We supply cleaning equipment to hotels, schools and public baths, whose staff still scrub and vacuum their pools by hand. We want a corded robotic pool cleaner that they can drop in at closing time and lift out in the morning.

1. Volume is 3,000 a year. Building one should cost under 450 euros, without the poolside supply and cable.
2. It cleans floor and walls up to the waterline, in pools up to 25 m long and 4 m deep. It is sealed to IP68, and bears chlorinated water up to 35 °C and storage in the sun.
3. It crosses the floor at 15 m/min or more, steers itself, and notices a wall ahead in either direction of travel.
4. It filters at least 15 m³/h with a clean filter, holds 3 litres of debris, and keeps it in when lifted out.
5. One person empties the filter in under two minutes without tools.
6. Staff can set by hand whether it comes down a wall in the same lane or one to either side.
7. It runs from our present poolside supply: 29 V, 6.3 A, 180 W. The floating cable is 36 m long and 8 mm thick, with two power cores of 1.3 mm² and one for commands. Near its end it has a moulded-on M20 x 1.5 strain relief.
8. One person carries it: 14 kg at most when drained. Its handle bears 200 N when it is lifted out with water inside. People will also haul it up by the cable, so that must bear 200 N too.
9. It stands in a storage bay 600 mm wide, 450 mm long and 450 mm high, handle up.

# The design

**1. What the cable and the wall allow**

The power cores have 2 × 36 m × 0.0175 / 1.3 = 0.97 Ω. At 6.3 A they lose 6.1 V, so about 23 V and 144 W reach the robot, not 180 W. I plan with 144 W.

On a wall, weight gives no grip. Something must press the robot on, and it must weigh little in water. The other cases are 0.4 bar at 4 m, 200 N on the handle, and 200 N on the cable.

**2. One propeller filters and presses**

A separate filter pump and thruster would need two sealed motors. A 120 W pump leaves only 24 W for thruster and drives, and the second unit costs more. So one propeller draws water up through the filter and throws it out of the top.

- It is 64 mm across with a pitch of 58 mm, at 2,800 rpm. Without slip: 2.7 m/s × 30 cm² = 29 m³/h. Allowing a third for slip leaves about 20 m³/h.
- Thrust is 5.6 kg/s × 1.8 m/s, about 10 N.
- Two foam floats leave an estimated 3 N of weight in water. Climbing then needs a friction coefficient of 0.3.

**3. The bag goes in from below**

A 3-litre basket above the drives would need 43 mm more height over the 383 × 182 mm opening. That adds 3 litres of water, or 30 N, to a lift limited to 200 N, and it would compete with the pump for the middle.

Instead a cloth bag hangs over two wires and wraps under the drives like a saddle. Its section of 124 cm² over 350 mm gives about 4 litres. A polypropylene cage keeps the cloth off the machinery. Two acetal latches hold the bottom lid. Rubber flaps overlap the two inlets by 4 mm and shut when the pump stops.

**4. Two motors, four rollers**

A motor for each roller would mean four housings and four shaft seals. Two motors, one a side, still steer by running unequally. Each drives its front and rear roller by separate T5 belts. The rollers are split in the middle, and a rubber track also couples the two wheels of a side.

- Speed: 110 rpm × 18/32 = 62 rpm. With brushes of 49 mm radius that is 19 m/min.
- Torque: 1.5 N m × 32/18 = 2.7 N m a side.
- Need: on the floor 13 N presses the brushes down. At a friction of 0.6 they grip with 8 N, or 0.4 N m at the rollers. The rest covers seals, bending fins and tracks.
- Belt: the 2.2 N m peak at a pulley radius of 14.3 mm is 154 N, if one belt takes it all.

An eccentric inside each tension roller sets the belt and locks on teeth of the frame.

**5. Keeping 0.4 bar out**

Motors, electronics and the drives' bearings stay dry. Rollers run on acetal, wetted by the pool, which saves eight sealed bearings.

- Each drive has a glass-filled PBT housing. A 2.5 mm O-ring in a 1.95 mm groove is squeezed by 22 %.
- The output shaft has its own two 6802 bearings behind a greased lip seal. The gearmotor hangs on that shaft, and a plate in rubber takes its torque, so belt pull never reaches the gearbox.
- The pump motor stands in a drawn stainless can. A plastic can would hold its heat in; here a thermal pad passes it through 0.8 mm of steel into the water. Two lip seals with grease between them close the shaft.

**6. A body that draws only through the bag**

The frame is a tub with the filter opening as its floor. Its end walls carry the drives, and its towers the dome. Gaskets along every seam would cost assembly time, so shelves and laps close them. Seven ribs of the dome stand behind each end panel's lap and stop the suction from pulling the wave-shaped seam open.

**7. A handle that floats and steers**

The grip is a sealed PVC tube, 57 mm across and 335 mm long. It displaces 0.85 litres, which holds it upright in water. Each arm's pivot locks in one of three notches, 34.3 mm apart. Opposite outer notches set the handle about 10° aslant, to shift the lane at the waterline. On land it folds 83.5° either way, so the robot can lie on its back for emptying.

At 200 N the tube sees 200 × 470 / 4 = 23.5 N m at most, or 4 MPa. The 8 mm pivot pin carries 100 N about 15 mm outside the side plate's slot, or 30 MPa.

**8. Cable and leads**

The supply cable runs unbroken through the end wall to the controller, which sits in the right drive housing. The strain relief's hexagon lies in a socket 59.5 mm above the deck. A 200 N pull straight outward makes 12 N m about the deck, so two ribs outside and two gussets inside carry it into the deck. Five M12 plugs on the controller's lid join supply, pump, second drive and both infrared sensors.

**9. Making 3,000 a year**

- Injection moulding: shell, frame, wheels and housings. ASA for the shell, which stands in the sun, ABS for the frame and the cemented wheels, acetal where parts slide. Walls are mostly 2 to 3 mm, with draft.
- One mould for both sides: the left side is the right side turned half round, so arms, latches, drive housings, hubs and guards need no left-hand tools.
- Reamed after moulding: seats of bearings and shaft seals.
- Metal: turned and ground output shafts, drawn can, sawn posts, axles from bright bar, all in 316.
- Bought: gearmotors, pump motor, belts, bearings, seals, connectors, sensors and screws.

**10. Order of assembly**

1. Press the posts into the frame. Fit drain flaps, latches, sealed drive units, handle pins and cable anchor.
2. Push on the foam floats. Screw on the end panels with their sensors.
3. Put in the closed pump and connect the five plugs. Fit the dome, hang the pump from it, and fit the grille.
4. Fit the rollers, then drive pulleys, belts, eccentrics, tension rollers, spools, tracks and handle sliders.
5. Add the side plates, set belt tension, and tighten their screws from inside.
6. Fit the cemented handle with its springs and buttons.
7. Clip in the cage and snap in the lid with its bag.

For service, lid and cage come out first. The handle lifts off once its two buttons are unscrewed.

**11. Check against the brief**

1. Cost: not shown yet; parts, assembly and the moulds' share are to be added up against the 450 euros before release. Shared moulds, two drives, wet bushes and seams without gaskets serve it.
2. Reach: met, the 36 m cable covers 25 m of length and 4 m of depth. Floor, walls, IP68 at 4 m: to be tested. Climbing depends on a margin of a few newtons, so trapped air or a slimy wall will upset it. Waterline: missed. As the grip surfaces, the weight grows to 3 + 8 = 11 N, and the front roller and end panel, with about 0.4 litres of plastic, add 4 N, but 10 N × 0.6 holds only 6 N. Part of the grip's lift must move into the foam floats, and as even all of it would leave 7 N, the propeller must press harder too, also when throttled; the handle's share and the pump's power are to be worked out. Resistance to chlorine, heat and sun is also to be tested.
3. Speed: met, 19 m/min at rated motor speed and about 18 at the 23 V of full load, where 15 is asked. Steering, wall sensing and the set screws that carry the motors' torque: to be tested.
4. Flow: about 20 m³/h estimated, to be tested. Debris volume: met, about 4 litres against 3. Keeping it in: to be tested.
5. Emptying: no tools needed; the time is to be tested.
6. Lane setting: three notches a side are provided; the shift is to be tested.
7. Supply: missed as drawn. Pump and drives together are rated at 7 A and 168 W, but the supply gives 6.3 A, and 144 W arrives. So the controller must measure the drives' currents and leave the pump only the rest, a limit that isn't in the model yet: 144 - 2 × 24 = 96 W of its 120 W at rated load, and 144 - 2 × 35 = 74 W when both drives reach their limit of 1.5 A. Flow follows the cube root of power, so even then about 17 of the 20 m³/h remain. Thrust falls with the square of the flow to about 7 N, which at a friction of 0.6 holds 4 N on a wall against 3 N of weight; that thin margin is to be tested.
8. Mass: 12 kg estimated, to be weighed. Handle and cable at 200 N: to be tested. Fast lift: missed. 200 N allows for about 8 litres of water, and a fast lift can carry more, so users should pause while the drain flaps empty it. Larger flaps must drain it as it rises, and handle and cable anchor must hold it brimful; drain size and load are to be worked out and tested.
9. Bay: size met, 522 × 392 × 396 mm over guards, brushes and float collars, in 600 × 450 × 450 mm. Handle up: missed, as nothing holds it upright on land. A light detent at its pivots must, yet let the float swing it in water even with less lift (point 2); its force is to be tested.

A dirty bag raises the suction to an estimated 7 kPa. The seams may then leak a little unfiltered water. That stays open: the leak through shelves and laps is to be worked out before release, and any seam that passes debris needs a gasket.

The model that follows doesn't have the changes of points 2, 7, 8 and 9 yet. Next:

1. Make lifting safe (point 8); release waits for it.
2. Rebalance the lift and raise the thrust (point 2); release waits for them too.
3. Try the detent (point 9) and the pump's throttling (point 7); release waits for both.
4. Add up the cost (point 1) and work out the seams' leak; release waits for both.

design.py (build123d, millimetres) builds the pieces and their assembly, and ends with product, the parts list, where each made piece names the folder of its shop programs. Its other words: bodies: what moves as one, the first standing still; joins: how the copies of a body hold; joints: a tree, each at 0 in the pose drawn; after: joints that move first; holds_by: the pair that keeps a setting, or hand, or load; stops: copies that meet at the end of a range; couples: gears, screws, belts and cables; rolls: how it runs on the floor; springs: their two ends; cables: drawn only; order: each copy with the way it comes from, and how far; show: about six seconds of the product at work; along: threaded on before the wire is fixed; limbs: a latch, tab or flap that bends as part of its piece; yearly: how many are made in a year; spec: the ratings, loads, sizes and flows of such a product; turn: leaves its place by turning; aside: pushed off its place meanwhile; drives: what moves each axis. Part 1 of 3:

FILE: design.py
"""Corded, tracked commercial pool cleaner with a bottom-loading filter bag.

x runs along the rollers, y along the travel, z up. The large mouldings have the product's origin;
round pieces have theirs where their axis crosses the middle plane. The left side is the right side turned about z.
"""

import functools
import math

from build123d import *


WALL = 3
DRAFT = math.tan(math.radians(1))
FINE = math.tan(math.radians(0.55))  # draft in bores, on ribs and on seats
CORNER_R, ROOT_R = WALL / 2, 1  # inside corners between walls of 3, and of 2 or at the roots of ribs and bosses
GROOVE_R = 0.4  # in the grooves of pulleys and O-rings
DRILL_POINT = math.tan(math.radians(31))
CUT = Mode.SUBTRACT
UP = (Align.CENTER, Align.CENTER, Align.MIN)

# Thread-forming screws and their bosses
SCREW_D, SCREW_L, SCREW_MID, SCREW_LONG, SCREW_POST = 3.9, 13, 19, 38, 55
PILOT, CLEAR, COARSE, BOSS = 3.1, 4.5, 5.3, 8.6
SMALL_D, SMALL_L = 2.9, 9.5
SMALL_PILOT, SMALL_CLEAR, SMALL_BOSS = 2.3, 3.4, 6.6

# Dome and end panels: half outlines as (y, z), in the middle and at the side plates
CROWN = ((184, 72), (183.5, 90), (182, 106), (178, 125), (172, 143), (163.5, 164), (150, 187), (132, 210), (112, 231), (92, 247), (72, 255.5), (50, 257.8), (25, 258), (0, 258))
SEAM = ((184, 72), (183, 90), (180, 109), (174.5, 128), (168, 144), (155.5, 167), (144.5, 183), (131, 198), (116, 211), (99, 221.5), (79, 230.5), (46, 239.5), (23, 242), (0, 243))
WAVE = ((0, 198), (20, 196.5), (52, 188), (84, 173.5), (106, 163.5), (134, 156.5), (164, 154.3), (190, 154), (220, 154))  # (x, z)
SKIN = 2.8
TOP = CROWN[-1][1]
SHOULDER_X, SEAM_X, SEAM_GAP = 135, 197.5, 0.8
TONGUE = ((204, 5.5), (209.5, 15), (212.5, 27), (214, 40))  # (x, drop): the dome runs on into the side plate's notch
TONGUE_Y, TONGUE_Z = 45, 206
SKIRT_Z, CREASE_Z = 90, 143
BAND_PROUD, BAND_SUNK, WAVE_GAP, LAP = 1.5, 0.6, 2.5, 7
PANEL_SCREWS, PANEL_SCREW_Y, SHELF_Y, SHELF_T = (-130, 0, 130), 172.5, 166, 2.2
WALL_LAP_X, WALL_LAP_DEPTH = 191.7, 11
STOPS, STOP_PITCH, STOP_T, STOP_W, STOP_DROP, STOP_LEAD, STOP_PLAY = 7, 35, 1.2, 8, 6, 4, 0.2  # ribs behind each panel's lap
SENSOR_X, SENSOR_Z, SENSOR_D = -166, 116, 18
SENSOR_SCREWS = [(SENSOR_X - 12.5, SENSOR_Z + s * 9.5) for s in (1, -1)]
SENSOR_FACE, SENSOR_SEAT, SENSOR_BACK = 184, 172, 150

# Outlet
GRILLE_R, GRILLE_Z, GRILLE_T, OUTLET_R = 49, 257.3, 1.8, 33.5
GRILLE_H, GRILLE_RIM = 3, 3.8
VANES, GRILLE_SCREW_R, GRILLE_SCREW_ANGLES = 12, 40.5, (135, 315)
WELL_R, WELL_Z, DUCT_Z = 47, 253, 228
DOME_RIB_Z, DOME_RIB_T = 240, 1.3
BLEED_ANGLES, BLEED_W = (19, 65, 161), 6  # one air bleed between each two ribs

# Side plates
SIDE_X = SEAM_X + SEAM_GAP
CHEEK_X, CHEEK_LEAN = 227, 0.075  # the upright face at the skirt's height, and its lean
CHEEK_ROUND, CHEEK_CROWN = 19, 14  # width of its rounded rim, and how much wider that is at the top
POD_Y, POD_Z, POD_CORNER, POD_EDGE = 183, 129.5, 36, 11
HUMP_Y, HUMP_PEAK, HUMP_R, VALLEY_R = 58, 174, 70, 18
RIDGE_X, RIDGE_Z, UPPER_LEAN, LOWER_LEAN = 256, 83, 0.16, 0.19
SILL_Z, LOBE_R, WHEEL_GAP_X = 31, 27, 241
HUB_R, HUB_RISE, COVE_W = 20, 8, 7
NOTCH_Y, NOTCH_Z, NOTCH_RISE = 46, 204, 6
SHUT_OFF = math.tan(math.radians(3.5))  # lean of the edges that the mould's halves shut along
VENT_Y, VENT_D = 25.5, 5
GUARD_R, GUARD_W, GUARD_H, GUARD_SPAN, GUARD_MID, GUARD_PEGS = 29, 9, 6, 190, 114, (-70, 0, 70)
ANCHOR_Y, ANCHOR_Z, ANCHOR_D, ANCHOR_X, ANCHOR_SEAT_X = -105, 162, 24, 231, 223.5
ANCHOR_THREAD, ANCHOR_THREAD_L, ANCHOR_AF, ANCHOR_NUT, SUPPLY_D = 20, 12, 30, 6, 8  # M20 x 1.5

# Handle
PIVOT_Z, GRIP_Z = 179, 362
ARM_X, FOOT_R, BARREL_R, BARREL_END, BARREL_BLEND = 259, 12.8, 27.8, 24, 12
FOOT_X = 227.5
LEG_FOOT, LEG_TOP, ARM_WALL = 12.2, 22, 2.5
ARM_CURVE = ((195, 339), (212, 324), (229, 300), (240.5, 271), (245, 243), (243, 219), (236, 203), (228.5, 195))  # (x, z)
FLOAT_D, FLOAT_WALL = 57, 2.5
COLLAR_R, COLLAR_X0, COLLAR_X1 = 34, 146, 192
COLLAR_MID = (COLLAR_X0 + COLLAR_X1) / 2
FLOAT_X = COLLAR_MID - WALL / 2
SLOT_Y, SLOT_H = 68, 18
SHOE_X, SHOE_Y, DIAGONAL = 208, 24, 10
PIN_D, LOCK_D, LOCK_L, LOCK_HOLE, LOCK_STROKE = 8, 13, 7.8, 14.2, 8.5
LOCK_HEAD, LOCK_HEAD_T, LOCK_THREAD, PIN_END = 17, 2.5, 11, 240
BUTTON_D, BUTTON_L, BUTTON_SEAT, BUTTON_WELL, POCKET_X = 16.2, 10, 4, 3.2, FOOT_X + WALL
COVER_Y, COVER_DEPTH, COVER_T, COVER_SCREW_Y, COVER_SCREW_Z = 48.5, 17, 2, 35, 16
FOLD = 83.5

# Rollers and tracks
AXLE_Y, AXLE_Z, AXLE_D, AXLE_X = 147, 49, 12.7, 248.7
BORE, AXLE_CHAMFER = AXLE_D + 0.3, 1
BRUSH_R, SLEEVE_R, TUBE_R, BRUSH_BORE = AXLE_Z, 33.5, 30, 29.3
BRUSH_X0, BRUSH_X1, FINS, FLAPS, SLIT = 13, 186, 15, 7, 1.2
EYE_R, EYE_D, EYE_ANGLE, ROD_D = 35.5, 7, -84, 2.5
KNUCKLE = (BRUSH_X1 - BRUSH_X0 + SLIT) / (2 * FLAPS)
ROD_L, ROD_CHAMFER = BRUSH_X1 - BRUSH_X0 - 2, 0.3
RING_R, RING_T, RING_HUB = 36.5, 5, 4.5
DRUM_R, DRUM_X0, DRUM_X1, RIM_R = 34.6, 195, 208, 32
TUBE_L, TUBE_BORE = 183, 27.8
TUBE_MID = DRUM_X0 - TUBE_L / 2
LANE_X, LANE_W, RIB_W = 211, 10.6, 1.8
MID_X = LANE_X + LANE_W + RIB_W / 2
LANE_END = LANE_X + 2 * LANE_W + RIB_W
FLANGE_R, FLANGE_X0, FLANGE_X1, DISH_R = 37, 238, 240, 26.5
WHEEL_SCREW_R = 17.2
TRACK_W, TRACK_T, TRACK_GRIP, LUG_H, LUGS = 28, 3, 1, 3, 69
NOTCHES, COG_H, TRACK_CORE = 18, 2, 1.7  # the track has a cog under each lug; its pitch line lies TRACK_CORE outside the rims
BUSH_D, BUSH_L, BUSH_FLANGE, BUSH_X = 16, 9, 21, 242

# Belt drive: T5 belts of 89 teeth, 18 teeth to 32
PITCH, BELT_TEETH, BELT_W, DRIVE_TEETH, ROLLER_TEETH = 5, 89, 10, 18, 32
BELT_BACK, BELT_ROOT, BELT_TOOTH = 0.575, 0.425, 1.2  # DIN 7721, from the pitch line
DRIVE_Z = 99
DRIVE_R, ROLLER_R = DRIVE_TEETH * PITCH / math.tau, ROLLER_TEETH * PITCH / math.tau
IDLER_Y, IDLER_Z, IDLER_R = 50, 73.2, 14
THROW, ECCENTRIC_D, ECCENTRIC_AF, ECCENTRIC_X = 3, 20, 27, 208.5
DOG_SLOTS, DOG_R0, DOG_R1, DOG_H, DOG_T = 24, 9, 13, 1.5, 1.1
SPOOL_Y, SPOOL_Z, SPOOL_R = 56, 109, 7
POST_X, POST_D, POST_WALL, POST_BORE, POST_BOSS_X, POST_SPIGOT = 195.5, 10, 1, 10.25, 204.5, 8
POST_END = 2 * MID_X - POST_BOSS_X
IDLER_POSTS = [(s * (IDLER_Y + THROW), IDLER_Z) for s in (-1, 1)]
POSTS = IDLER_POSTS + [(s * SPOOL_Y, SPOOL_Z) for s in (-1, 1)]

# Frame
RIM_Z, OPEN_X, OPEN_Y, DECK_Z, DECK_Y = 27, 191.5, 91, 99.5, 179.7
TOWER_X, TOWER_Y, TOWER_Z = 135, 106, 212  # a driver reaches the towers between wall and brush
TOWERS = [(i * TOWER_X, j * TOWER_Y) for i in (-1, 1) for j in (-1, 1)]
DRAIN_Y, DRAIN_Z, DRAIN_D, DRAIN_PEG_Z, DRAIN_PEG_Y, DRAIN_T = 74, 45, 20, 62, 7, 1.5
LATCH_Y, LATCH_HOOK, LATCH_SCREW_Y, LATCH_SCREW_Z, BARB = 12, 4, 6.5, 66, 0.8
TRIM_X, TRIM_Y0, TRIM_Y1, TRIM_H = 152, 91.5, 158, 59
BRACE_X, BRACE_T, BRACE_FOOT_Z, BRACE_KNEE_Z, ANCHOR_PLAY = 206.5, 2, 110, 130, 1.4  # outside the wall, at the cable's anchor
GUSSET_X, GUSSET_Z, GUSSET_R, GUSSET_LAND = 154, 145, 100, 1.5  # inside it, between the trim float and the anchor's nut
BRACES_Y = (ANCHOR_Y - 7, ANCHOR_Y + 7)

# Drive units
TUB_X0, TUB_X1, TUB_Y, TUB_Z0, TUB_Z1, TUB_CORNER = 45, 180, 35, 74, 152, 10
BRIM, BRIM_Y, BRIM_T = 5.8, 52, 4
LID_RIBS_X, LID_RIB_Y, LID_RIB_H = (TUB_X0, 72.5, 99.5, 126.5, 157, TUB_X1), 37, 11
TUB_SCREWS = [(x, y) for x in (56, 112.5, 169) for y in (-44, 44)]
TUB_FEET = [(y, DRIVE_Z + z) for y in (-19, 19) for z in (-16, 16)]
NOSE_R, BEARINGS_X, SEAL_X = 15.8, (180, 196), 201.3
BEARING_BORE, BEARING_D, BEARING_W = 15, 24, 5  # 6802 bearings
SEAT_D, JOURNAL_D, SHOULDER_D = BEARING_D - 0.02, BEARING_BORE + 0.005, 17  # N7 and k5
SEAL_BORE, SEAL_D, SEAL_W = 12, 26, 7  # lip seal 12 x 26 x 7
NOSE_X = SEAL_X + SEAL_W
SHAFT_D, SHAFT_FLAT = 8, 3  # the motors' own shafts
STUB_D, STUB_AF, STUB_TAPER = 10, 7, 1 / 50  # the pulley's seat, at its end
CORD, GROOVE_W, GROOVE_H = 2.5, 3.4, 1.95
MOTOR_X, MOTOR_D, MOTOR_PCD, MOTOR_BOSS, PLATE_T = 159, 36, 28, 22, 2
PLATE_W, PLATE_H, PLATE_CORNER, BUFFER_T, BUFFER_BACK, BUFFER_LIP = 60, 40, 2, 1.5, 2.5, 5
GEARBOX_L, CAN_L, ENCODER_L, MOTOR_SHAFT_L = 39.5, 57, 14, 17
PLUG_X, PLUG_Z, MOTOR_PLUG_X = MOTOR_X - GEARBOX_L - CAN_L - ENCODER_L / 2, DRIVE_Z + MOTOR_D / 2 + 4, 68
COUPLING_X, COUPLING_D, SET_SCREW_X, FLAT_X = 163, 14.5, 170, 210
COUPLING_BORE_X, SHAFT_THREAD = MOTOR_X + MOTOR_SHAFT_L + 1.2, 10
STUB_GROWTH = STUB_TAPER * (LANE_END - FLAT_X)
GLAND_D, GLAND_H, GLAND_THREAD, LEAD_D = 12, 21, 8, 5.5  # M12 x 1.5
SOCKET_D, PLUG_D, PLUG_H = 16, 12, 46  # M12 connectors (IEC 61076-2) in M16 x 1.5 holes
SOCKETS = {"supply": (140, -14), "pump": (140, 14), "left drive": (86, -14), "front sensor": (113, -14), "rear sensor": (113, 14)}
DRIVE_GLAND = (60, 14)
BOARD_X, BOARD_L, BOARD_W, BOARD_Z, BOARD_T = 109, 94, 60, 123, 1.6
BOARD_HOLES = [(i * 43, j * 25.5) for i in (-1, 1) for j in (-1, 1)]

# Pump
CAP_Z, CAP_R, CAP_SCREW_R, PUMP_POST_R, PUMP_POST_Z = 180, 54, 48, 42, 220
CAN_R, CAN_T, CAN_Z, CAN_BEND = 37.5, 0.8, 68, 3.2
PUMP_Z, PUMP_D, PUMP_L, PUMP_BOSS, PUMP_SCREW_R = 170, 68, 98, 22, 22
SPIGOT_R, CAP_T = 35.5, 3.5
PUMP_GLAND, PUMP_SEAL_D = (18, 18), 22  # lip seals 8 x 22 x 7
PUMP_SEAT_Z = CAP_Z + CAP_T + 2 * SEAL_W + 0.5
PAD_D, PAD_T = 60, 4
PROP_Z, PROP_R, PROP_HUB, PROP_H, BLADES, BLADE_SPAN, PROP_PITCH, BLADE_T = 229, 32, 8, 19, 3, 84, 58, 2.2
PUMP_SHAFT_Z = PROP_Z + PROP_H - 2.5

# Cage, bag and lid
CAGE_X, CAGE_Y, CAGE_Z0, CAGE_Z1, CAGE_CORNER, CAGE_T = 188, 55, 58, 164, 38, 2.4
MESH, MESH_HOLE, MESH_COLUMNS, CLIP_COLUMNS = 16.5, 9.5, 22, (15, 20)
MESH_ROWS_Y, MESH_ROWS_Z = (8, 24, 38.5), (77, 91, 106, 121, 136, 150.4)
BAG_X, BAG_Y, BAG_Z, CLOTH = 175, 78.5, 202, 1
SADDLE_Y, SADDLE_R, HEM_Z, ELASTIC_W, ELASTIC_T = 58.5, 41.5, 29, 8, 1.2
BAG_LEAN = math.radians(3.75)
LID_X, LID_ROOT_R = OPEN_X + WALL - 0.6, 0.8  # two roots share the slot that takes the hem
INLET_X, INLET_Y, INLET_L, INLET_W, INLET_Z = 86, 53, 150, 26, 40
FLAP_SCREWS, FLAP_SCREW_Y, FLAP_HOLE, FLAP_CORNER, FLAP_OVER = (-55, 0, 55), 75, 3.2, 3, 4
FLAP_T, HINGE_T, STRIP_T, HINGE_Y, HINGE_W = 3, 1, 2, 69, 4
FLOOR_RIBS_Y, FLOOR_RIB_H, PEG_D, PEG_PLAY, DIMPLE_X = (-22, 0, 22), 20, 7.2, 0.3, 50
WIRE_D, WIRE_X, WIRE_Y, WIRE_BEND = 3, 168, (BAG_Y + SADDLE_Y) / 2, 10


def pin(start, end, d, end_d=None):
    """A round pin, boss or hole between two points, tapered if it has a second diameter."""
    way = Vector(end) - Vector(start)
    plane = Plane(start, z_dir=way)
    if end_d is None:
        return Solid.make_cylinder(d / 2, way.length, plane)
    return Solid.make_cone(d / 2, end_d / 2, way.length, plane)


def boss(tip, root, d):
    """A boss that is d across at its tip and grows by its draft toward its root."""
    return pin(tip, root, d, d + 2 * FINE * (Vector(root) - Vector(tip)).length)


def cored(mouth, floor, d):
    """A cored hole that is d across at its mouth and narrows by its draft."""
    return pin(mouth, floor, d, d - 2 * FINE * (Vector(floor) - Vector(mouth)).length)


def flatted(mouth, floor, toward):
    """A cored seat for a shaft with a flat: it has draft, and is snug at its floor."""
    way = Vector(floor) - Vector(mouth)
    more, plane = FINE * way.length, Plane(mouth, x_dir=toward, z_dir=way)
    flat = prism("y", -SHAFT_D, SHAFT_D, [(SHAFT_FLAT + more, 0), (SHAFT_D, 0), (SHAFT_D, way.length), (SHAFT_FLAT, way.length)])
    return cored(mouth, floor, SHAFT_D + 2 * more) - plane.location * flat


def block(x0, x1, y0, y1, z0, z1):
    return Solid.make_box(abs(x1 - x0), abs(y1 - y0), abs(z1 - z0), Plane((min(x0, x1), min(y0, y1), min(z0, z1))))


def prism(axis, start, end, outline):
    """A polygon of (y, z), (x, z) or (x, y) drawn out along x, y or z."""
    k = "xyz".index(axis)
    face = Face(Wire.make_polygon([(*p[:k], start, *p[k:]) for p in outline]))
    return Solid.extrude(face, [(end - start) * (i == k) for i in range(3)])


def rib(a, b, x, thick=1.6):
    """A rib between two points (y, z) that starts at x and grows by its draft toward the outside."""
    along = Vector(b[0] - a[0], b[1] - a[1]).normalized()
    ends = []
    for level, more in ((x, 0), (x + 70, 0.8)):
        corners = [Vector(p) + along * (u * more) + Vector(along.Y, -along.X) * (s * (thick / 2 + more)) for p, u, s in ((a, -1, -1), (b, 1, -1), (b, 1, 1), (a, -1, 1))]
        ends.append(Wire.make_polygon([(level, c.X, c.Y) for c in corners]))
    return Solid.make_loft(ends, ruled=True)


def turned(axis, profile):
    """A profile of (along, radius) revolved about x or z."""
    points = [(a, r, 0) if axis == "x" else (r, 0, a) for a, r in profile]
    return Solid.revolve(Face(Wire.make_polygon(points)), 360, Axis.X if axis == "x" else Axis.Z)


def pad(x0, x1, y0, y1, z0, z1, corner=0, grow=0):
    """A rounded rectangle at z0, drawn to z1 with draft: each side moves out by grow for each mm."""
    wires = []
    for z, more in ((z0, 0), (z1, grow * abs(z1 - z0))):
        wire = Wire.make_polygon([(x0 - more, y0 - more, z), (x1 + more, y0 - more, z), (x1 + more, y1 + more, z), (x0 - more, y1 + more, z)])
        wires.append(wire.fillet_2d(corner + more, wire.vertices()) if corner else wire)
    return Solid.make_loft(wires, ruled=True)


def edges_at(part, axis, level):
    """The edges that lie in one plane across x, y or z."""
    k = "xyz".index(axis)
    return part.edges().filter_by(lambda e: all(abs(tuple(e @ t)[k] - level) < 1e-3 for t in (0, 0.3, 0.7)))


def polar(r, degrees):
    return r * math.cos(math.radians(degrees)), r * math.sin(math.radians(degrees))


def both_ends(shapes):
    """The shapes, and their copies half a turn about z."""
    return [*shapes, *(s.rotate(Axis.Z, 180) for s in shapes)]


def wall_x(z):
    """The inner face of the frame's end wall, which leans out by its draft."""
    return OPEN_X + FINE * (z - RIM_Z)


def shelf_z(y):
    """Where an end panel's shelf, which has draft, lies against the deck."""
    return DECK_Z + FINE * (y - SHELF_Y)


def shelf_under(y):
    return DECK_Z - SHELF_T - FINE * (y - SHELF_Y)


def cheek_x(z):
    return CHEEK_X - CHEEK_LEAN * (z - SKIRT_Z)


def lower_x(z):
    return RIDGE_X - LOWER_LEAN * (RIDGE_Z - z)


# ---------------------------------------------------------------- dome and end panels


@functools.cache
def stations(half):
    curve = Edge.make_spline([(-y, z) for y, z in half[:-1]] + list(half[::-1]))
    return [(curve.position_at(k / 28), curve.tangent_at(k / 28)) for k in range(29)]


def arch_points(blend, inset, place, crown=0):
    """The body's outline across the rollers, between CROWN (0) and SEAM (1), moved in by inset, and by crown more at the top; place gives x for each z."""
    points = []
    for (p, t), (q, u) in zip(stations(CROWN), stations(SEAM)):
        way = (t * (1 - blend) + u * blend).normalized()
        spot = p * (1 - blend) + q * blend + Vector(way.Y, -way.X) * (inset + crown * way.X**2)
        points.append(Vector(place(spot.Y), spot.X, spot.Y))
    return points


def arch(blend, inset, place, crown=0):
    points = arch_points(blend, inset, place, crown)
    return Wire([Edge.make_spline(points, parameters=list(range(len(points)))), Edge.make_line(points[-1], points[0])])


@functools.cache
def hull(inset):
    """The solid that dome and end panels are cut from, so far under their skin."""
    fall = TOP - SEAM[-1][1]
    rows = [(SHOULDER_X * k / 10, 0, 0) for k in range(11)]
    rows += [(SHOULDER_X + (SEAM_X - SHOULDER_X) * k / 5, (k / 5) ** 2, 0) for k in range(1, 6)]
    rows += [(x, 1, drop) for x, drop in TONGUE]
    wires = []
    for k, (x, blend, drop) in enumerate(rows):
        a, b = rows[max(k - 1, 0)], rows[min(k + 1, len(rows) - 1)]
        slope = math.atan2((b[1] - a[1]) * fall + b[2] - a[2], b[0] - a[0])
        wires.append((x - inset * math.sin(slope), blend, drop + inset * (math.cos(slope) - 1)))
    wires = [(-x, blend, d) for x, blend, d in wires[:0:-1]] + wires
    return Solid.make_loft([arch(blend, inset, lambda z: x, d) for x, blend, d in wires])


def under_wave(rise):
    """All that lies below the wave-shaped seam, raised by rise."""
    points = [Vector(x, -260, z + rise) for x, z in [(-x, z) for x, z in WAVE[:0:-1]] + list(WAVE)]
    corners = [points[-1], Vector(points[-1].X, -260, 0), Vector(points[0].X, -260, 0), points[0]]
    rim = Wire([Edge.make_spline(points), *(Edge.make_line(p, q) for p, q in zip(corners, corners[1:]))])
    return Solid.extrude(Face(rim), (0, 520, 0))


def dome_ends():
    """What is trimmed off each end of the dome, round its tongue."""
    lean = 2 * DRAFT * (TOP - TONGUE_Z)
    keep = prism("x", SEAM_X - 1, 260, [(-TONGUE_Y, TONGUE_Z), (TONGUE_Y, TONGUE_Z), (TONGUE_Y - lean, TOP), (lean - TONGUE_Y, TOP)])
    return both_ends([block(SEAM_X, 250, -250, 250, 10, 300) - keep])


def pump_posts():
    return [polar(PUMP_POST_R, 90 * k) for k in range(4)]


def grille_screws():
    return [polar(GRILLE_SCREW_R, a) for a in GRILLE_SCREW_ANGLES]


def dome_ribs():
    """They take the pump's weight and thrust from the well to the towers and the ends"""
    t, reach, slant = DOME_RIB_T / 2, math.hypot(TOWER_X, TOWER_Y), math.degrees(math.atan2(TOWER_Y, TOWER_X))
    slanted = [pad(WELL_R + 0.5, reach, -t, t, DOME_RIB_Z, TOP, grow=FINE).rotate(Axis.Z, s * slant) for s in (-1, 1)]
    return both_ends([*slanted, pad(WELL_R - 2, WALL_LAP_X, -t, t, DOME_RIB_Z + 3, TOP, grow=FINE)])


def air_bleeds():
    """Windows from the top of the dome's inside into the well, so that it sinks without an air pocket"""
    half = BLEED_W / 2
    return both_ends([pad(WELL_R - 3, WELL_R + 4, -half, half, TOP - SKIN - 0.05, WELL_Z - SKIN - 1, grow=DRAFT).rotate(Axis.Z, a) for a in BLEED_ANGLES])


def wall_laps(root):
    """Ribs of dome and panels just inside the frame's end walls, which the suction draws against them"""
    blend = ((WALL_LAP_X - SHOULDER_X) / (SEAM_X - SHOULDER_X)) ** 2
    edges = [arch_points(b, inset, lambda z: wall_x(z) - back) for b, inset, back in ((blend, root, 0.1), (blend, root, 2), (1, WALL_LAP_DEPTH, 1.5), (1, WALL_LAP_DEPTH, 0.3))]
    return both_ends([Solid.make_loft([Wire.make_polygon(corners) for corners in zip(*edges)])])


def panel_stops():
    """Ribs of the dome that reach down behind the tip of each panel's lap, with a lead-in, and keep the wave seam shut against the suction"""
    _, inset, lap = panel_bands()[-1]
    t, stops = STOP_T / 2, []
    for k in range(STOPS):
        x = STOP_PITCH * (k - (STOPS - 1) / 2)
        tip = ((lap & block(x - t, x + t, -200, 0, 0, TOP)) - hull(inset)).vertices().sort_by(Axis.Y)[-1]
        y, z = tip.Y + STOP_PLAY, tip.Z - STOP_DROP
        lead_in = prism("x", x - STOP_T, x + STOP_T, [(y - STOP_LEAD / 2, z + 2 * STOP_LEAD), (y - STOP_LEAD / 2, z), (y + STOP_LEAD / 2, z)])
        stops.append((pad(x - t, x + t, y, y + STOP_W, z, TOP, grow=FINE) - lead_in) & hull(SKIN / 2))
    return both_ends(stops)


def make_dome():
    duct = OUTLET_R + FINE * (WELL_Z - DUCT_Z)
    with BuildPart() as dome:
        add(hull(0))
        add(under_wave(WAVE_GAP / 2), mode=CUT)
        add(dome_ends(), mode=CUT)
        add(hull(SKIN), mode=CUT)
        # well under the grille, outlet duct and the pump's four towers
        add(turned("z", [(TOP - 1.5, 0), (TOP - 1.5, WELL_R + 2.6), (WELL_Z - SKIN, WELL_R + 2.4), (WELL_Z - SKIN, OUTLET_R + 2.9), (DUCT_Z, OUTLET_R + 2.6), (DUCT_Z, 0)]))
        add([boss((x, y, PUMP_POST_Z - 1.5), (x, y, WELL_Z - 1), 12.6) for x, y in pump_posts()])
        add([(r & hull(SKIN / 2)) for r in dome_ribs()])
        add([lap - under_wave(WAVE_GAP / 2) for lap in wall_laps(SKIN - 1)])
        add(panel_stops())
        add(air_bleeds(), mode=CUT)
        add(turned("z", [(TOP + 2, 0), (TOP + 2, GRILLE_R + 0.55), (GRILLE_Z, GRILLE_R + 0.5), (GRILLE_Z, WELL_R), (WELL_Z, WELL_R - 0.1), (WELL_Z, OUTLET_R), (DUCT_Z - 1, duct), (DUCT_Z - 1, 0)]), mode=CUT)
        for x, y in pump_posts():
            add([cored((x, y, WELL_Z + 1), (x, y, PUMP_POST_Z + WALL), 8.8), pin((x, y, PUMP_POST_Z - 1), (x, y, PUMP_POST_Z + 4), CLEAR), pin((x, y, PUMP_POST_Z - 2), (x, y, PUMP_POST_Z), BOSS + 0.5)], mode=CUT)
        for x, y in grille_screws():
            add([boss((x, y, GRILLE_Z), (x, y, WELL_Z - 1), SMALL_BOSS), boss((x, y, GRILLE_Z - 11.5), (x, y, WELL_Z - 1), SMALL_BOSS)])
            add(cored((x, y, GRILLE_Z + 1), (x, y, GRILLE_Z - 9.5), SMALL_PILOT + 0.05), mode=CUT)
        # bosses that stand on the frame's towers
        add([boss((x, y, TOWER_Z), (x, y, TOP), BOSS) & hull(SKIN / 2) for x, y in TOWERS])
        add([cored((x, y, TOWER_Z - 1), (x, y, TOP), PILOT + 0.1) & hull(SKIN - 0.6) for x, y in TOWERS], mode=CUT)
    return dome.part


def sensor_screw_y(z):
    """The spot face under a sensor screw's head, on the leaning panel."""
    return SENSOR_FACE - 4.5 - 0.24 * (z - SENSOR_Z)


def panel_bands():
    """The end panel's lower band, its sunk upper band and the lap behind the dome: (outer inset, inner inset, zone)."""
    low = prism("x", -SEAM_X, SEAM_X, [(-200, SKIRT_Z), (-160, SKIRT_Z), (-160, CREASE_Z + 6), (-200, CREASE_Z - 14)])
    high = under_wave(-WAVE_GAP / 2) & block(-SEAM_X, SEAM_X, -200, -100, CREASE_Z - 5, TOP)
    lap = (under_wave(LAP) & block(2 - WALL_LAP_X, WALL_LAP_X - 2, -200, -100, CREASE_Z, TOP)) - under_wave(-5)
    return [(-BAND_PROUD, SKIN - BAND_PROUD, low), (BAND_SUNK, BAND_SUNK + SKIN, high), (SKIN + 0.25, SKIN + 2.3, lap)]


@functools.cache
def make_front_panel():
    low, high, back = [(hull(outer) & zone) - hull(inner) for outer, inner, zone in panel_bands()]
    over_deck = under_wave(-WAVE_GAP / 2) & block(-SEAM_X, SEAM_X, -200, -100, DECK_Z + WALL + ROOT_R, TOP)
    shelf = prism("x", -wall_x(DECK_Z) - WALL, wall_x(DECK_Z) + WALL, [(-SHELF_Y, DECK_Z), (-190, shelf_z(190)), (-190, shelf_under(190)), (-SHELF_Y, DECK_Z - SHELF_T)])
    with BuildPart() as panel:
        add([low, high])
        fillet(panel.edges().filter_by(lambda e: e.length > SEAM_X and abs(e.center().Z - CREASE_Z + 5) < 0.1).sort_by(Axis.Y)[0], SKIN / 2)
        # laps behind the dome and inside the end walls, a shelf that is screwed up against the deck and shuts its edge, and the sensor's seats
        add([back, shelf & hull(0)])
        fillet(panel.edges(Select.NEW).filter_by(lambda e: e.length > SEAM_X), SKIN / 2)
        add([lap & over_deck for lap in wall_laps(BAND_SUNK + 0.4)])
        add([pin((x, -PANEL_SCREW_Y, DECK_Z - 4), (x, -PANEL_SCREW_Y, DECK_Z + 1), CLEAR) for x in PANEL_SCREWS], mode=CUT)
        add([boss((x, -SENSOR_SEAT, z), (x, -sensor_screw_y(z), z), 7.4) for x, z in SENSOR_SCREWS])
        for x, z in SENSOR_SCREWS:
            add([pin((x, -sensor_screw_y(z), z), (x, -190, z), 7.8), cored((x, -190, z), (x, 1 - SENSOR_SEAT, z), CLEAR + 0.2)], mode=CUT)
        add(cored((SENSOR_X, -190, SENSOR_Z), (SENSOR_X, -170, SENSOR_Z), SENSOR_D + 0.9), mode=CUT)
    return panel.part


def make_rear_panel():
    with BuildPart() as panel:
        add(make_front_panel())
        mirror(about=Plane.XZ, mode=Mode.REPLACE)
    return panel.part


def make_sensor_window():
    """A clear cup that looks through the panel, with an ear for its two screws; z points out of the robot, y up."""
    r, spots = SENSOR_D / 2, [(x - SENSOR_X, z - SENSOR_Z) for x, z in SENSOR_SCREWS]
    face, back = SENSOR_FACE - SENSOR_SEAT, SENSOR_BACK - SENSOR_SEAT
    with BuildPart() as window:
        with BuildSketch(Plane.XY.offset(-2.5)):
            Circle(r + 2)
            with Locations((-11, 0)):
                RectangleRounded(12, 26.6, 3.5)
        extrude(amount=2.5)
        add(turned("z", [(face - 0.8, 0), (face - 0.8, r - 2.2), (face, r - 1.6), (face, r - 0.6), (face - 0.6, r - 0.1), (0, r), (-2.5, r + 0.4), (back, r + 0.2), (back, 0)]))
        add([boss((x, y, -14), (x, y, -2), 7.2) for x, y in spots])
        add([cored((x, y, 1), (x, y, -15), PILOT + 0.15) for x, y in spots], mode=CUT)
        add(cored((0, 0, back - 1), (0, 0, face - 3), 13.8), mode=CUT)  # the sensor is potted in here
    return window.part


def make_grille():
    def vane(thick, z, reach):
        edges = [Edge.make_three_point_arc(*[(*polar(r, a + side * math.degrees(thick * k / 2 / r)), z) for r, a, k in ((3, -4, 1), (reach / 2, 27, 1.15), (reach, 56 * reach / OUTLET_R, 1.4))]) for side in (-1, 1)]
        return Wire([*edges, Edge.make_line(edges[0] @ 0, edges[1] @ 0), Edge.make_line(edges[0] @ 1, edges[1] @ 1)])

    rim = GRILLE_R - GRILLE_RIM
    with BuildPart() as grille:
        add(turned("z", [(0, OUTLET_R), (0, GRILLE_R), (GRILLE_H - 0.8, GRILLE_R), (GRILLE_H, GRILLE_R - 1), (GRILLE_H, rim + 0.2), (GRILLE_T, rim), (GRILLE_T, OUTLET_R + 2.2), (GRILLE_H, OUTLET_R + 2), (GRILLE_H, OUTLET_R)]))
        # ring that carries the duct on, with two notches that let the air out of the well
        add(turned("z", [(0, OUTLET_R), (-4, OUTLET_R + 0.1), (-4, OUTLET_R + 1.9), (0, OUTLET_R + 2)]))
        fillet(edges_at(grille, "z", 0).filter_by(lambda e: OUTLET_R + 1 < e.radius < rim), ROOT_R)
        add(pad(-GRILLE_R, GRILLE_R, -BLEED_W, BLEED_W, 0, -5, grow=DRAFT), mode=CUT)
        add(turned("z", [(GRILLE_H, 0), (GRILLE_H, 4.6), (0, 4.6), (0, 0)]))
        blade = Solid.extrude(Face(vane(1.4, 0, OUTLET_R + 1)), (0, 0, GRILLE_H))
        swirl = prism("z", 1, GRILLE_H, [polar(OUTLET_R + 1, 56), polar(40, 66), polar(rim + 1, 80), polar(rim + 1, 84), polar(40, 69.5), polar(OUTLET_R + 1, 60)])
        add([s.rotate(Axis.Z, 360 * k / VANES) for k in range(VANES) for s in (blade, swirl)])
        fillet(edges_at(grille, "z", GRILLE_T), ROOT_R / 2)
        for x, y in grille_screws():
            add([pin((x, y, GRILLE_T), (x, y, 4), 6.4), pin((x, y, -1), (x, y, 4), SMALL_CLEAR)], mode=CUT)
    return grille.part


# ---------------------------------------------------------------- side plates


def cheek(inset):
    """The side plate's arch, which carries the dome's outline on and rounds over into a leaning face."""
    wires = []
    for degrees in (0, 14, 28, 42, 56, 70, 84):
        sin, cos = math.sin(math.radians(degrees)), math.cos(math.radians(degrees))
        reach = sin / math.sin(math.radians(84))
        slope = math.atan2(sin * (CHEEK_ROUND + CHEEK_CROWN / 2), cos * (cheek_x(PIVOT_Z) - SIDE_X))
        start = SIDE_X - (inset > 0) * (1 - reach)
        wires.append(arch(1, CHEEK_ROUND * (1 - cos) + 1.5 * reach - 1 + inset * math.cos(slope), lambda z: start + reach * (cheek_x(z) - start) - inset * math.sin(slope), CHEEK_CROWN * (1 - cos)))
    return Solid.make_loft(wires)


def pod(inset):
    """The cover over track and belts, with its hump over the drive pulley."""
    start = SIDE_X + (-1 if inset else 1)
    with BuildPart() as cover:
        with BuildSketch(Plane.YZ.offset(start)) as outline:
            Polygon((-POD_Y, 0), (POD_Y, 0), (POD_Y, POD_Z), (HUMP_Y, POD_Z), (0, HUMP_PEAK), (-HUMP_Y, POD_Z), (-POD_Y, POD_Z), align=None)
            for y, z, r in ((POD_Y, POD_Z, POD_CORNER), (HUMP_Y, POD_Z, VALLEY_R), (0, HUMP_PEAK, HUMP_R)):
                fillet([v for v in outline.vertices() if abs(abs(v.X) - y) + abs(v.Y - z) < 0.01], r)
            if inset:
                offset(amount=-inset)
        extrude(amount=80, taper=1)
        face = Plane((RIDGE_X - inset, 0, RIDGE_Z), z_dir=(1, 0, UPPER_LEAN))
        split(bisect_by=face, keep=Keep.BOTTOM)
        fillet(cover.faces().sort_by(Axis.X)[-1].edges().filter_by(lambda e: e.center().Z > 10), POD_EDGE - inset)
        split(bisect_by=Plane((RIDGE_X - inset, 0, RIDGE_Z), z_dir=(1, 0, -LOWER_LEAN)), keep=Keep.BOTTOM)
    return cover.part


def hub_plane(y):
    """The side plate's lower face at an axle's end; its x points along the travel."""
    return Plane((lower_x(AXLE_Z), y, AXLE_Z), x_dir=(0, 1, 0), z_dir=(1, 0, -LOWER_LEAN))


def hub_cap(y, inset):
    ball = (HUB_R**2 + HUB_RISE**2) / (2 * HUB_RISE)
    cap = Solid.make_sphere(ball - inset, Plane((0, 0, HUB_RISE - ball)), angle1=math.degrees(math.asin((ball - HUB_RISE - inset - 1) / (ball - inset))))
    return hub_plane(y).location * cap


def guard_place(y):
    return hub_plane(y).location * Rot(0, 0, GUARD_MID if y > 0 else 180 - GUARD_MID)


def cove(walls, steps=60):
    """The blend in the crease between cheek and pod; it fades out down the pod's corners."""
    crease = Wire([e for e in new_edges(*walls, combined=walls[0] + walls[1]) if e.center().Z > POD_Z - POD_CORNER and e.center().X > SIDE_X + 2])
    sections = []
    for k in range(2, steps - 1):
        spot, along = crease @ (k / steps), crease % (k / steps)
        normals = [wall.faces().sort_by_distance(spot)[0].normal_at(spot) for wall in walls]
        out, fade = (normals[0] + normals[1]).normalized(), max(0, abs(k - steps / 2) - steps / 2 + 6) ** 2 / 16
        sunk, heel = out * (0.2 + 0.8 * fade), spot - out * 2.5
        toes = [wall.shell().closest_points(spot + (out - n * out.dot(n)).normalized() * COVE_W * (1 - fade / 2))[0] for wall, n in zip(walls, normals)]
        a, b = (toe - along * (toe - spot).dot(along) - sunk for toe in toes)
        sections.append(Wire([Edge.make_bezier(a, spot - sunk, b), Edge.make_line(b, heel), Edge.make_line(heel, a)]))
    return Solid.make_loft(sections)


@functools.cache
def side_body(inset):
    walls = [cheek(inset), pod(inset)]
    with BuildPart() as body:
        add(walls)
        add(cove(walls))
        add([hub_cap(y, inset) for y in (-AXLE_Y, AXLE_Y)])
        fillet(body.edges(Select.NEW), CORNER_R + inset)
    return body.part


def side_trims():
    """What is open below the side plate: the room over the wheels, and all under its sill and lobes."""
    x0, x1, fall = WHEEL_GAP_X - 1, 270, 2 * SHUT_OFF
    corner = [(AXLE_Y + LOBE_R - 1.5, AXLE_Z + 2), (POD_Y + 5, 72), (220, 72), (220, SKIRT_Z)]
    with BuildPart() as below:
        with BuildSketch(Plane.YZ.offset(x0)):
            with Locations((0, 30)):
                Rectangle(420, 100)
            with Locations((0, SILL_Z)):
                Rectangle(2 * AXLE_Y, SKIRT_Z, align=(Align.CENTER, Align.MIN), mode=CUT)
            with Locations((-AXLE_Y, AXLE_Z), (AXLE_Y, AXLE_Z)):
                Circle(LOBE_R, mode=CUT)
        extrude(amount=x1 - x0, dir=(1, 0, -DRAFT))
        with BuildSketch(Plane.YZ.offset(x0)):
            Polygon(*corner, *((-y, z) for y, z in corner[::-1]), align=None)
        extrude(amount=x1 - x0 + 1, dir=(1, 0, -fall), mode=CUT)
    eaves = [(x, SKIRT_Z - SHUT_OFF * (x - SIDE_X)) for x in (WHEEL_GAP_X - 3, 180)]
    over = prism("y", -210, 210, [(180, -20), (WHEEL_GAP_X, -20), (WHEEL_GAP_X, SKIRT_Z - 6), *eaves])
    return [below.part, over]


def side_openings():
    """The notch under the handle, its slot, the two vents and the holes for the guards' pegs."""
    with BuildPart() as notch:
        for x in (190, 230):
            with BuildSketch(Plane.YZ.offset(x)):
                with BuildLine():
                    more = SHUT_OFF * (x - SEAM_X + WALL)
                    y, z = NOTCH_Y + more, NOTCH_Z - 1.25 * more
                    ThreePointArc((-y, z), (0, z + NOTCH_RISE), (y, z))
                    Polyline((y, z), (y, TOP), (-y, TOP), (-y, z))
                make_face()
        loft(ruled=True)
    with BuildPart() as slot:
        with BuildSketch(Plane.YZ.offset(210)):
            with Locations((0, PIVOT_Z)):
                SlotOverall(2 * SLOT_Y, SLOT_H)
        extrude(amount=20, taper=-1)
    holes = [pin((245, y, DRIVE_Z), (260, y, DRIVE_Z), VENT_D) for y in (-VENT_Y, VENT_Y)]
    for y in (-AXLE_Y, AXLE_Y):
        for a in GUARD_PEGS:
            spot = (guard_place(y) * Pos(*polar(GUARD_R, a), -WALL / 2)).position
            holes.append(pin(spot - Vector(4, 0, 0), spot + Vector(4, 0, 0), 4.4))
    return [notch.part, slot.part, *holes]


def bush_places():
    return [(BUSH_X, -AXLE_Y, AXLE_Z), (BUSH_X, AXLE_Y, AXLE_Z)]


@functools.cache
def make_left_side_plate():
    middle, room = side_body(WALL / 2), side_body(WALL)
    # screw bosses whose spigots enter the roller posts, seats for the bushes, and ribs
    tip, r = POST_END - POST_SPIGOT, POST_D / 2 - POST_WALL
    stud = turned("x", [(tip, 0), (tip, r - 1), (tip + 0.8, r - 0.29), (POST_END, r - 0.22), (POST_END, POST_D / 2 + 0.2), (270, POST_D / 2 + 0.5), (270, 0)])
    stud = stud + rib((0, -12), (0, 12), POST_END) - cored((tip - 1, 0, 0), (270, 0, 0), PILOT + 0.15)
    posts = [stud.translate((0, y, z)) for y, z in POSTS]
    seats = [pin((x, y, z), (270, y, z), BUSH_FLANGE, BUSH_FLANGE + 1) - pin((x - 1, y, z), (271, y, z), BUSH_D + 0.14, BUSH_D - 0.6) for x, y, z in bush_places()]
    ribs = [rib((y, 10), (y, 140), WHEEL_GAP_X + 2) for y in (-95, 95)]
    posts, inside = [s & middle for s in posts], [s & middle for s in seats + ribs]
    with BuildPart() as plate:
        add(side_body(0))
        add(room, mode=CUT)
        add(inside)
        fillet(plate.edges(Select.NEW).filter_by(lambda e: abs(e.center().Y) > AXLE_Y - HUB_R), ROOT_R)
        add(side_trims(), mode=CUT)
        add(posts)
        add(side_openings(), mode=CUT)
    return plate.part


def make_right_side_plate():
    y, z = ANCHOR_Y, ANCHOR_Z
    with BuildPart() as plate:
        add(make_left_side_plate())
        # the cable's anchor stands out through this eye, which takes a sideways pull off the frame's wall
        add(pin((cheek_x(z) - 1.5, y, z), (ANCHOR_SEAT_X, y, z), ANCHOR_D + 7, ANCHOR_D + 5.5))
        add(cored((210, y, z), (230, y, z), ANCHOR_D + 1.1), mode=CUT)
    return plate.part


def make_corner_guard():
    """A soft C-shaped bumper with three pull-through pegs; it lies on z = 0."""
    half = GUARD_W / 2
    with BuildPart() as guard:
        with BuildSketch(Plane.XZ.rotated((0, 0, -GUARD_SPAN / 2))) as section:
            with Locations((GUARD_R, GUARD_H / 2)):
                Rectangle(GUARD_W, GUARD_H)
            fillet(section.vertices().group_by(Axis.Y)[-1], half - 0.3)
        revolve(axis=Axis.Z, revolution_arc=GUARD_SPAN)
        nose = turned("z", [(0, 0), (0, half - 0.05), (1.8, half - 0.1), (3.9, half - 0.7), (5.3, half - 2.1), (GUARD_H - 0.1, 0.6), (GUARD_H - 0.1, 0)])
        peg = turned("z", [(1, 0), (1, 2.3), (-WALL - 0.1, 2.3), (-WALL - 0.1, 2.52), (-WALL - 0.6, 2.52), (-WALL - 2.2, 1.4), (-WALL - 2.2, 0)])
        with PolarLocations(GUARD_R, 2, -GUARD_SPAN / 2, GUARD_SPAN, endpoint=True):
            add(nose)
        with Locations([polar(GUARD_R, a) for a in GUARD_PEGS]):
            add(peg)
    return guard.part


# ---------------------------------------------------------------- handle


def leg(inset):
    """The arm's leg, from the pivot up into the barrel, before its inner side is scooped out."""
    wires = []
    for z, half, corner in ((PIVOT_Z, LEG_FOOT, 6), (GRIP_Z, LEG_TOP, 19)):
        x0, x1, y = COLLAR_X1 - 30, ARM_X - 0.4 - inset, half - inset
        wire = Wire.make_polygon([(x0, -y - 0.4, z), (x1, 0.6 - y, z), (x1, y - 0.6, z), (x0, y + 0.4, z)])
        wires.append(wire.fillet_2d(corner - inset, wire.vertices().group_by(Axis.X)[-1]))
    return Solid.make_loft(wires, ruled=True)


def barrel(x0, r, inset):
    with BuildPart() as end:
        add(pin((x0, 0, GRIP_Z), (ARM_X - inset, 0, GRIP_Z), 2 * r, 2 * r - 2 * DRAFT * (ARM_X - inset - x0)))
        fillet(end.edges().filter_by(GeomType.CIRCLE).sort_by(Axis.X)[-1], BARREL_END - inset)
    return end.part


def arm_scoop(back=0):
    """All that lies inboard of the arm's curved inner edge."""
    points = [Vector(x + back, -60, z) for x, z in ARM_CURVE]
    corners = [points[-1], *(Vector(x, -60, z) for x, z in ((FOOT_X + back, ARM_CURVE[-1][1] - 1), (FOOT_X + back, 120), (120, 120), (120, 430), (COLLAR_X1 + back, 430), (COLLAR_X1 + back, ARM_CURVE[0][1] + 1.5))), points[0]]
    rim = Wire([Edge.make_spline(points), *(Edge.make_line(p, q) for p, q in zip(corners, corners[1:]))])
    return Solid.extrude(Face(rim), (0, 120, 0))

def arm_room():
    """The arm's hollow, with a rib along it and four that cross; they end 1 inside its edge."""
    foot = boss((FOOT_X - 70, 0, PIVOT_Z), (ARM_X, 0, PIVOT_Z), 2 * FOOT_R - 3.2)
    hollow = (leg(ARM_WALL) - foot) + barrel(FLOAT_X, BARREL_R - WALL + 0.4, WALL)
    ribs = [rib((0, PIVOT_Z + 5), (0, GRIP_Z - 31), 200, 1.1), *(rib((-s, z), (s, z + 52), 200, 1.1) for s in (-20, 20) for z in (196, 234))]
    with BuildPart() as room:
        add(hollow)
        add(ribs, mode=CUT)
        fillet(room.edges().filter_by(lambda e: max((e @ 0).X, (e @ 1).X) > FOOT_X and e.center().Z < GRIP_Z - 33), ROOT_R - 0.2)
        add(hollow & arm_scoop(1))
    return room.part


def arm_bleed():
    """A slot along the top of the spigot that ends just past the collar and lets the air out of the barrel"""
    return prism("z", GRIP_Z + 15, GRIP_Z + FLOAT_D, [(FLOAT_X, -3), (COLLAR_X1 + 2.5, -2.5), (COLLAR_X1 + 2.5, 2.5), (FLOAT_X, 3)])


def make_handle_arm():
    stop = ARM_X - BUTTON_L + BUTTON_SEAT - LOCK_STROKE
    with BuildPart() as arm:
        add(cored((FOOT_X, 0, PIVOT_Z), (ARM_X, 0, PIVOT_Z), 2 * FOOT_R))
        fillet(arm.edges().filter_by(GeomType.CIRCLE).sort_by(Axis.X)[-1], 3)
        add(leg(0) - arm_scoop())
        add(barrel(COLLAR_X1, BARREL_R, 0))
        fillet([e for e in arm.edges(Select.NEW) if abs(e.center().Y) > 3 and e.center().Z > GRIP_Z - 21 and e.length > 5], BARREL_BLEND)
        add(boss((FLOAT_X + WALL, 0, GRIP_Z), (COLLAR_X1, 0, GRIP_Z), FLOAT_D))  # spigot in the collar
        add([arm_room(), arm_bleed()], mode=CUT)
        add(cored((ARM_X + 1, 0, PIVOT_Z), (POCKET_X, 0, PIVOT_Z), BUTTON_D + 1), mode=CUT)
        add(boss((stop, 0, PIVOT_Z), (POCKET_X - 1, 0, PIVOT_Z), PIN_D + 3.2))  # bears on the pin, guides the spring and stops the button
        roots = edges_at(arm, "x", POCKET_X).sort_by(SortBy.LENGTH)
        fillet(roots[-1], ROOT_R)
        fillet(roots[0], 0.3)  # inside the spring
        add(cored((stop, 0, PIVOT_Z), (FOOT_X, 0, PIVOT_Z), PIN_D + 0.65), mode=CUT)
    return arm.part


def make_collar():
    """A double socket with a blind web: one side caps the float tube, the other takes the arm's spigot."""
    bore, half = FLOAT_D / 2 + 0.04, (COLLAR_X1 - COLLAR_X0) / 2
    with BuildPart() as collar:
        add(turned("x", [(COLLAR_X0, 0), (COLLAR_X0, COLLAR_R - 0.25), (COLLAR_MID, COLLAR_R), (COLLAR_X1, COLLAR_R - 0.25), (COLLAR_X1, 0)]))
        fillet([e for e in collar.edges().filter_by(GeomType.CIRCLE) if abs(e.center().X - COLLAR_MID) > 1], 3.5)
        for way in (-1, 1):
            add(turned("x", [(COLLAR_MID + way * x, r) for x, r in ((half, 0), (half, bore + 0.8), (half - 0.6, bore + 0.2), (WALL / 2, bore), (WALL / 2, 0))]), mode=CUT)
    return collar.part


def make_float_tube():
    with BuildPart() as tube:
        with BuildSketch(Plane.YZ):
            Circle(FLOAT_D / 2)
            Circle(FLOAT_D / 2 - FLOAT_WALL, mode=CUT)
        extrude(amount=FLOAT_X, both=True)
    return tube.part


# ---------------------------------------------------------------- rollers, belts and tracks


class Loop:
    """The path of a belt or track round wheels (y, z, radius), anticlockwise; it passes a wheel of negative radius with its back."""

    def __init__(self, wheels):
        self.wheels, self.headings, self.runs = wheels, [], []
        for (y0, z0, r0), (y1, z1, r1) in zip(wheels, wheels[1:] + wheels[:1]):
            apart = math.hypot(y1 - y0, z1 - z0)
            self.headings.append(math.atan2(z1 - z0, y1 - y0) - math.asin((r1 - r0) / apart))
            self.runs.append(math.sqrt(apart**2 - (r1 - r0) ** 2))
        self.wraps = [(math.copysign(1, w[2]) * (self.headings[k] - self.headings[k - 1])) % math.tau for k, w in enumerate(wheels)]
        self.length = sum(self.runs) + sum(a * abs(w[2]) for a, w in zip(self.wraps, wheels))

    def on(self, k, heading, out, along=0):
        y, z, r = self.wheels[k]
        return y + (r + out) * math.sin(heading) + along * math.cos(heading), z - (r + out) * math.cos(heading) + along * math.sin(heading)

    def point(self, s, out):
        """So far along the path from where it meets the first wheel, and so far outside it."""
        s %= self.length
        for k, (_, _, r) in enumerate(self.wheels):
            if s <= self.wraps[k] * abs(r):
                return self.on(k, self.headings[k - 1] + s / r, out)
            s -= self.wraps[k] * abs(r)
            if s <= self.runs[k] + 1e-9:
                return self.on(k, self.headings[k], out, s)
            s -= self.runs[k]

    def wire(self, x, out):
        edges = []
        for k, (_, _, r) in enumerate(self.wheels):
            arc = [(x, *self.on(k, self.headings[k - 1] + math.copysign(self.wraps[k] * t, r), out)) for t in (0, 0.5, 1)]
            edges += [Edge.make_three_point_arc(*arc), Edge.make_line(arc[-1], (x, *self.on(k, self.headings[k], out, self.runs[k])))]
        return Wire(edges)


WHEEL_PITCH_R, SPOOL_PITCH_R = RIM_R + TRACK_CORE, SPOOL_R + COG_H + TRACK_CORE
TRACK = Loop([(AXLE_Y, AXLE_Z, WHEEL_PITCH_R), (SPOOL_Y, SPOOL_Z, SPOOL_PITCH_R), (-SPOOL_Y, SPOOL_Z, SPOOL_PITCH_R), (-AXLE_Y, AXLE_Z, WHEEL_PITCH_R)])


def make_track():
    """A rubber loop with lugs outside and cogs inside, 0.8 % shorter than its way round the wheels; moulded in the shape that it runs in"""
    step, outside, inside = TRACK.length / LUGS, TRACK_T - TRACK_CORE, -TRACK_GRIP - TRACK_CORE
    first = step / 2 - AXLE_Y  # a gap lies in the middle of the lower run
    lug = ((-1.9, outside - 0.6), (-1.1, outside + LUG_H), (1.1, outside + LUG_H), (1.9, outside - 0.6))
    cog = ((-2.4, inside + 0.6), (-1.5, inside - COG_H), (1.5, inside - COG_H), (2.4, inside + 0.6))
    with BuildPart() as track:
        extrude(Face(TRACK.wire(-TRACK_W / 2, outside), [TRACK.wire(-TRACK_W / 2, inside)]), TRACK_W, dir=(1, 0, 0))
        add([prism("x", -TRACK_W / 2, TRACK_W / 2, [TRACK.point(first + k * step + s, out) for s, out in tooth]) for k in range(LUGS) for tooth in (lug, cog)])
    return track.part


def rim_notches(x0, x1):
    """The gaps in a wheel's rim that the track's cogs lie in; they widen from x0 to x1."""
    floor = RIM_R - TRACK_GRIP - COG_H - 0.3
    ends = [Wire.make_polygon([(x, -2.1 - more, more - floor), (x, 2.1 + more, more - floor), (x, 3.8 + more, -RIM_R - 0.5), (x, -3.8 - more, -RIM_R - 0.5)]) for x, more in ((x0, 0), (x1, DRAFT * abs(x1 - x0)))]
    return [Solid.make_loft(ends, ruled=True).rotate(Axis.X, 360 * k / NOTCHES) for k in range(NOTCHES)]


def make_brush():
    """A finned sleeve along z, open along a seam whose knuckles a rod closes; moulded in the round instead of flat"""
    length = BRUSH_X1 - BRUSH_X0
    flap, knuckle, eye, grip = 2 * KNUCKLE, KNUCKLE, EYE_ANGLE, ROD_D / 2 - 0.04
    with BuildPart() as brush:
        with BuildSketch():
            Circle(SLEEVE_R)
            with PolarLocations(0, FINS):
                Polygon((SLEEVE_R - 1, -1.2), (BRUSH_R, -0.6), (BRUSH_R, 0.6), (SLEEVE_R - 1, 1.2), align=None)
            with Locations(polar(EYE_R - 1, eye)):
                Circle(EYE_D / 2)
            Circle(BRUSH_BORE, mode=CUT)  # stretched over the tube
            Rectangle(2 * TUBE_R + 2.6, 3.4, mode=CUT)  # grooves for the tube's two keys
            with Locations(polar(EYE_R - 1, eye)):
                Circle(grip, mode=CUT)
        extrude(amount=length)
        beads = [turned("z", [(z - 1.8, SLEEVE_R - 0.5), (z - 1.5, SLEEVE_R + 1.4), (z - 0.3, SLEEVE_R + 1.4), (z, SLEEVE_R - 0.5)]) for z in (length - 5, length)]
        add([bead - pin((*polar(EYE_R - 1, eye), 0), (*polar(EYE_R - 1, eye), length + 1), EYE_D - 1) for bead in beads])
        slit = turned("z", [(-0.1, SLEEVE_R + 4.8), (-0.45, BRUSH_R + 1), (SLIT + 0.45, BRUSH_R + 1), (SLIT + 0.1, SLEEVE_R + 4.8)])
        add([slit.translate((0, 0, k * flap - SLIT)) for k in range(1, FLAPS)], mode=CUT)
        side, seam = EYE_D / 2 + 0.1, []
        for k in range(2 * FLAPS):
            way = 1 if k % 2 else -1
            seam.append(block(TUBE_R - 2, EYE_R + 2, way * side, way * (side + SLIT), k * knuckle - SLIT, (k + 1) * knuckle))
            if k:
                seam.append(block(TUBE_R - 2, EYE_R + 2.7, -side, side, k * knuckle - SLIT, k * knuckle))
            if 0 < k < 2 * FLAPS - 1:  # the inner knuckles are hooks that open in and out by turns
                seam.append(block(EYE_R - 1, EYE_R - 1 - 6 * way, -grip, grip, k * knuckle - SLIT, (k + 1) * knuckle))
        add([s.rotate(Axis.Z, eye) for s in seam], mode=CUT)
    return brush.part


def wheel_screws():
    return [polar(WHEEL_SCREW_R, 90 + 120 * k) for k in range(3)]


def tube_bore(way):
    """One half of the wheel tube's bore, drafted from its end to the middle."""
    end, half = TUBE_MID + way * TUBE_L / 2, TUBE_L / 2
    return turned("x", [(end + way, 0), (end + way, TUBE_BORE + 0.5), (end, TUBE_BORE + 0.5), (end - 0.6 * way, TUBE_BORE), (TUBE_MID, TUBE_BORE - FINE * half), (TUBE_MID, 0)])


def make_wheel_tube():
    with BuildPart() as tube:
        add(pin((DRUM_X0 - TUBE_L, 0, 0), (DRUM_X0, 0, 0), 2 * TUBE_R))
        chamfer(tube.edges().filter_by(GeomType.CIRCLE), 0.5)
        add([tube_bore(way) for way in (-1, 1)], mode=CUT)
        add([block(2 * TUBE_MID - BRUSH_X1, BRUSH_X1, -1.5, 1.5, s * (TUBE_R - 0.5), s * (TUBE_R + 1.1)) for s in (-1, 1)])  # keys for the brush
    return tube.part


def make_wheel_hub():
    """The drum beside the track. Its spigot is cemented in the tube, and its web takes the pulley."""
    start, web, bore = DRUM_X0 - 12, LANE_X - WALL, TUBE_BORE - 2.5
    with BuildPart() as hub:
        add(turned("x", [(start, bore), (start, TUBE_BORE - 0.7), (start + 0.6, TUBE_BORE - 0.16), (DRUM_X0, TUBE_BORE - 0.04), (DRUM_X0, DRUM_R - 2.6), (DRUM_X0 + 0.6, DRUM_R - 2), (DRUM_X0 + 2, DRUM_R - 1.9), (DRUM_X0 + WALL, DRUM_R), (DRUM_X1, DRUM_R - 0.12), (DRUM_X1, RIM_R), (LANE_X, RIM_R),
                         (LANE_X, RIM_R - 1.5), (DRUM_X0 + WALL, RIM_R - 1.65), (DRUM_X0 + WALL, bore + 2.3), (LANE_X, bore + 2.15), (LANE_X, 9.1), (web, 9.1), (web, bore - 0.25)]))
        add(rim_notches(DRUM_X1, LANE_X + 1), mode=CUT)
        # screw bosses and drain holes in the web
        add([boss((web - 11, y, z), (web + 1, y, z), BOSS - 0.6) for y, z in wheel_screws()])
        add([cored((LANE_X + 1, y, z), (web - 12, y, z), PILOT + 0.1) for y, z in wheel_screws()], mode=CUT)
        add([pin((web - 1, -y, -z), (LANE_X + 1, -y, -z), 8) for y, z in wheel_screws()], mode=CUT)
    return hub.part


def make_tube_cap():
    """Closes the wheel tube at the middle and runs on the axle."""
    x0, x1, bore = RING_HUB + 0.3, DRUM_X0 - TUBE_L, TUBE_BORE
    with BuildPart() as cap:
        add(turned("x", [(x0, BORE / 2 + 0.5), (x0, 9), (x1 - 2.5, 9.1), (x1 - 2.5, SLEEVE_R - 1), (x1 - 1.8, SLEEVE_R - 0.3), (x1, SLEEVE_R - 0.3), (x1, bore + 0.04), (x1 + 7, bore - 0.03), (x1 + 8, bore - 0.6),
                         (x1 + 8, bore - 2.2), (x1, bore - 2.4), (x1, 9.1), (x1 + 8, 9), (x1 + 8, BORE / 2 + 0.5), (x1 + 7.5, BORE / 2 + 0.08), (x1, BORE / 2), (x0 + 0.5, BORE / 2 + 0.07)]))
        add([pin((x1 - 3, *polar(17.5, 60 * k)), (x1 + 1, *polar(17.5, 60 * k)), 7) for k in range(6)], mode=CUT)  # drain holes
    return cap.part


def make_centre_ring():
    t, hub = RING_T / 2, BORE / 2
    half = [(0, hub), (RING_HUB - 0.5, hub + 0.05), (RING_HUB, hub + 0.5), (RING_HUB, 9.3), (1.3, 9.4), (1.3, RING_R - 2.4), (t, RING_R - 2.3), (t, RING_R - 0.5), (t - 0.5, RING_R - 0.05), (0, RING_R)]
    with BuildPart() as ring:
        add(turned("x", half + [(-x, r) for x, r in half[-2:0:-1]]))
        add([pin((-2, *polar(30, 36 * k + 18)), (2, *polar(30, 36 * k + 18)), 5) for k in range(10)], mode=CUT)
    return ring.part
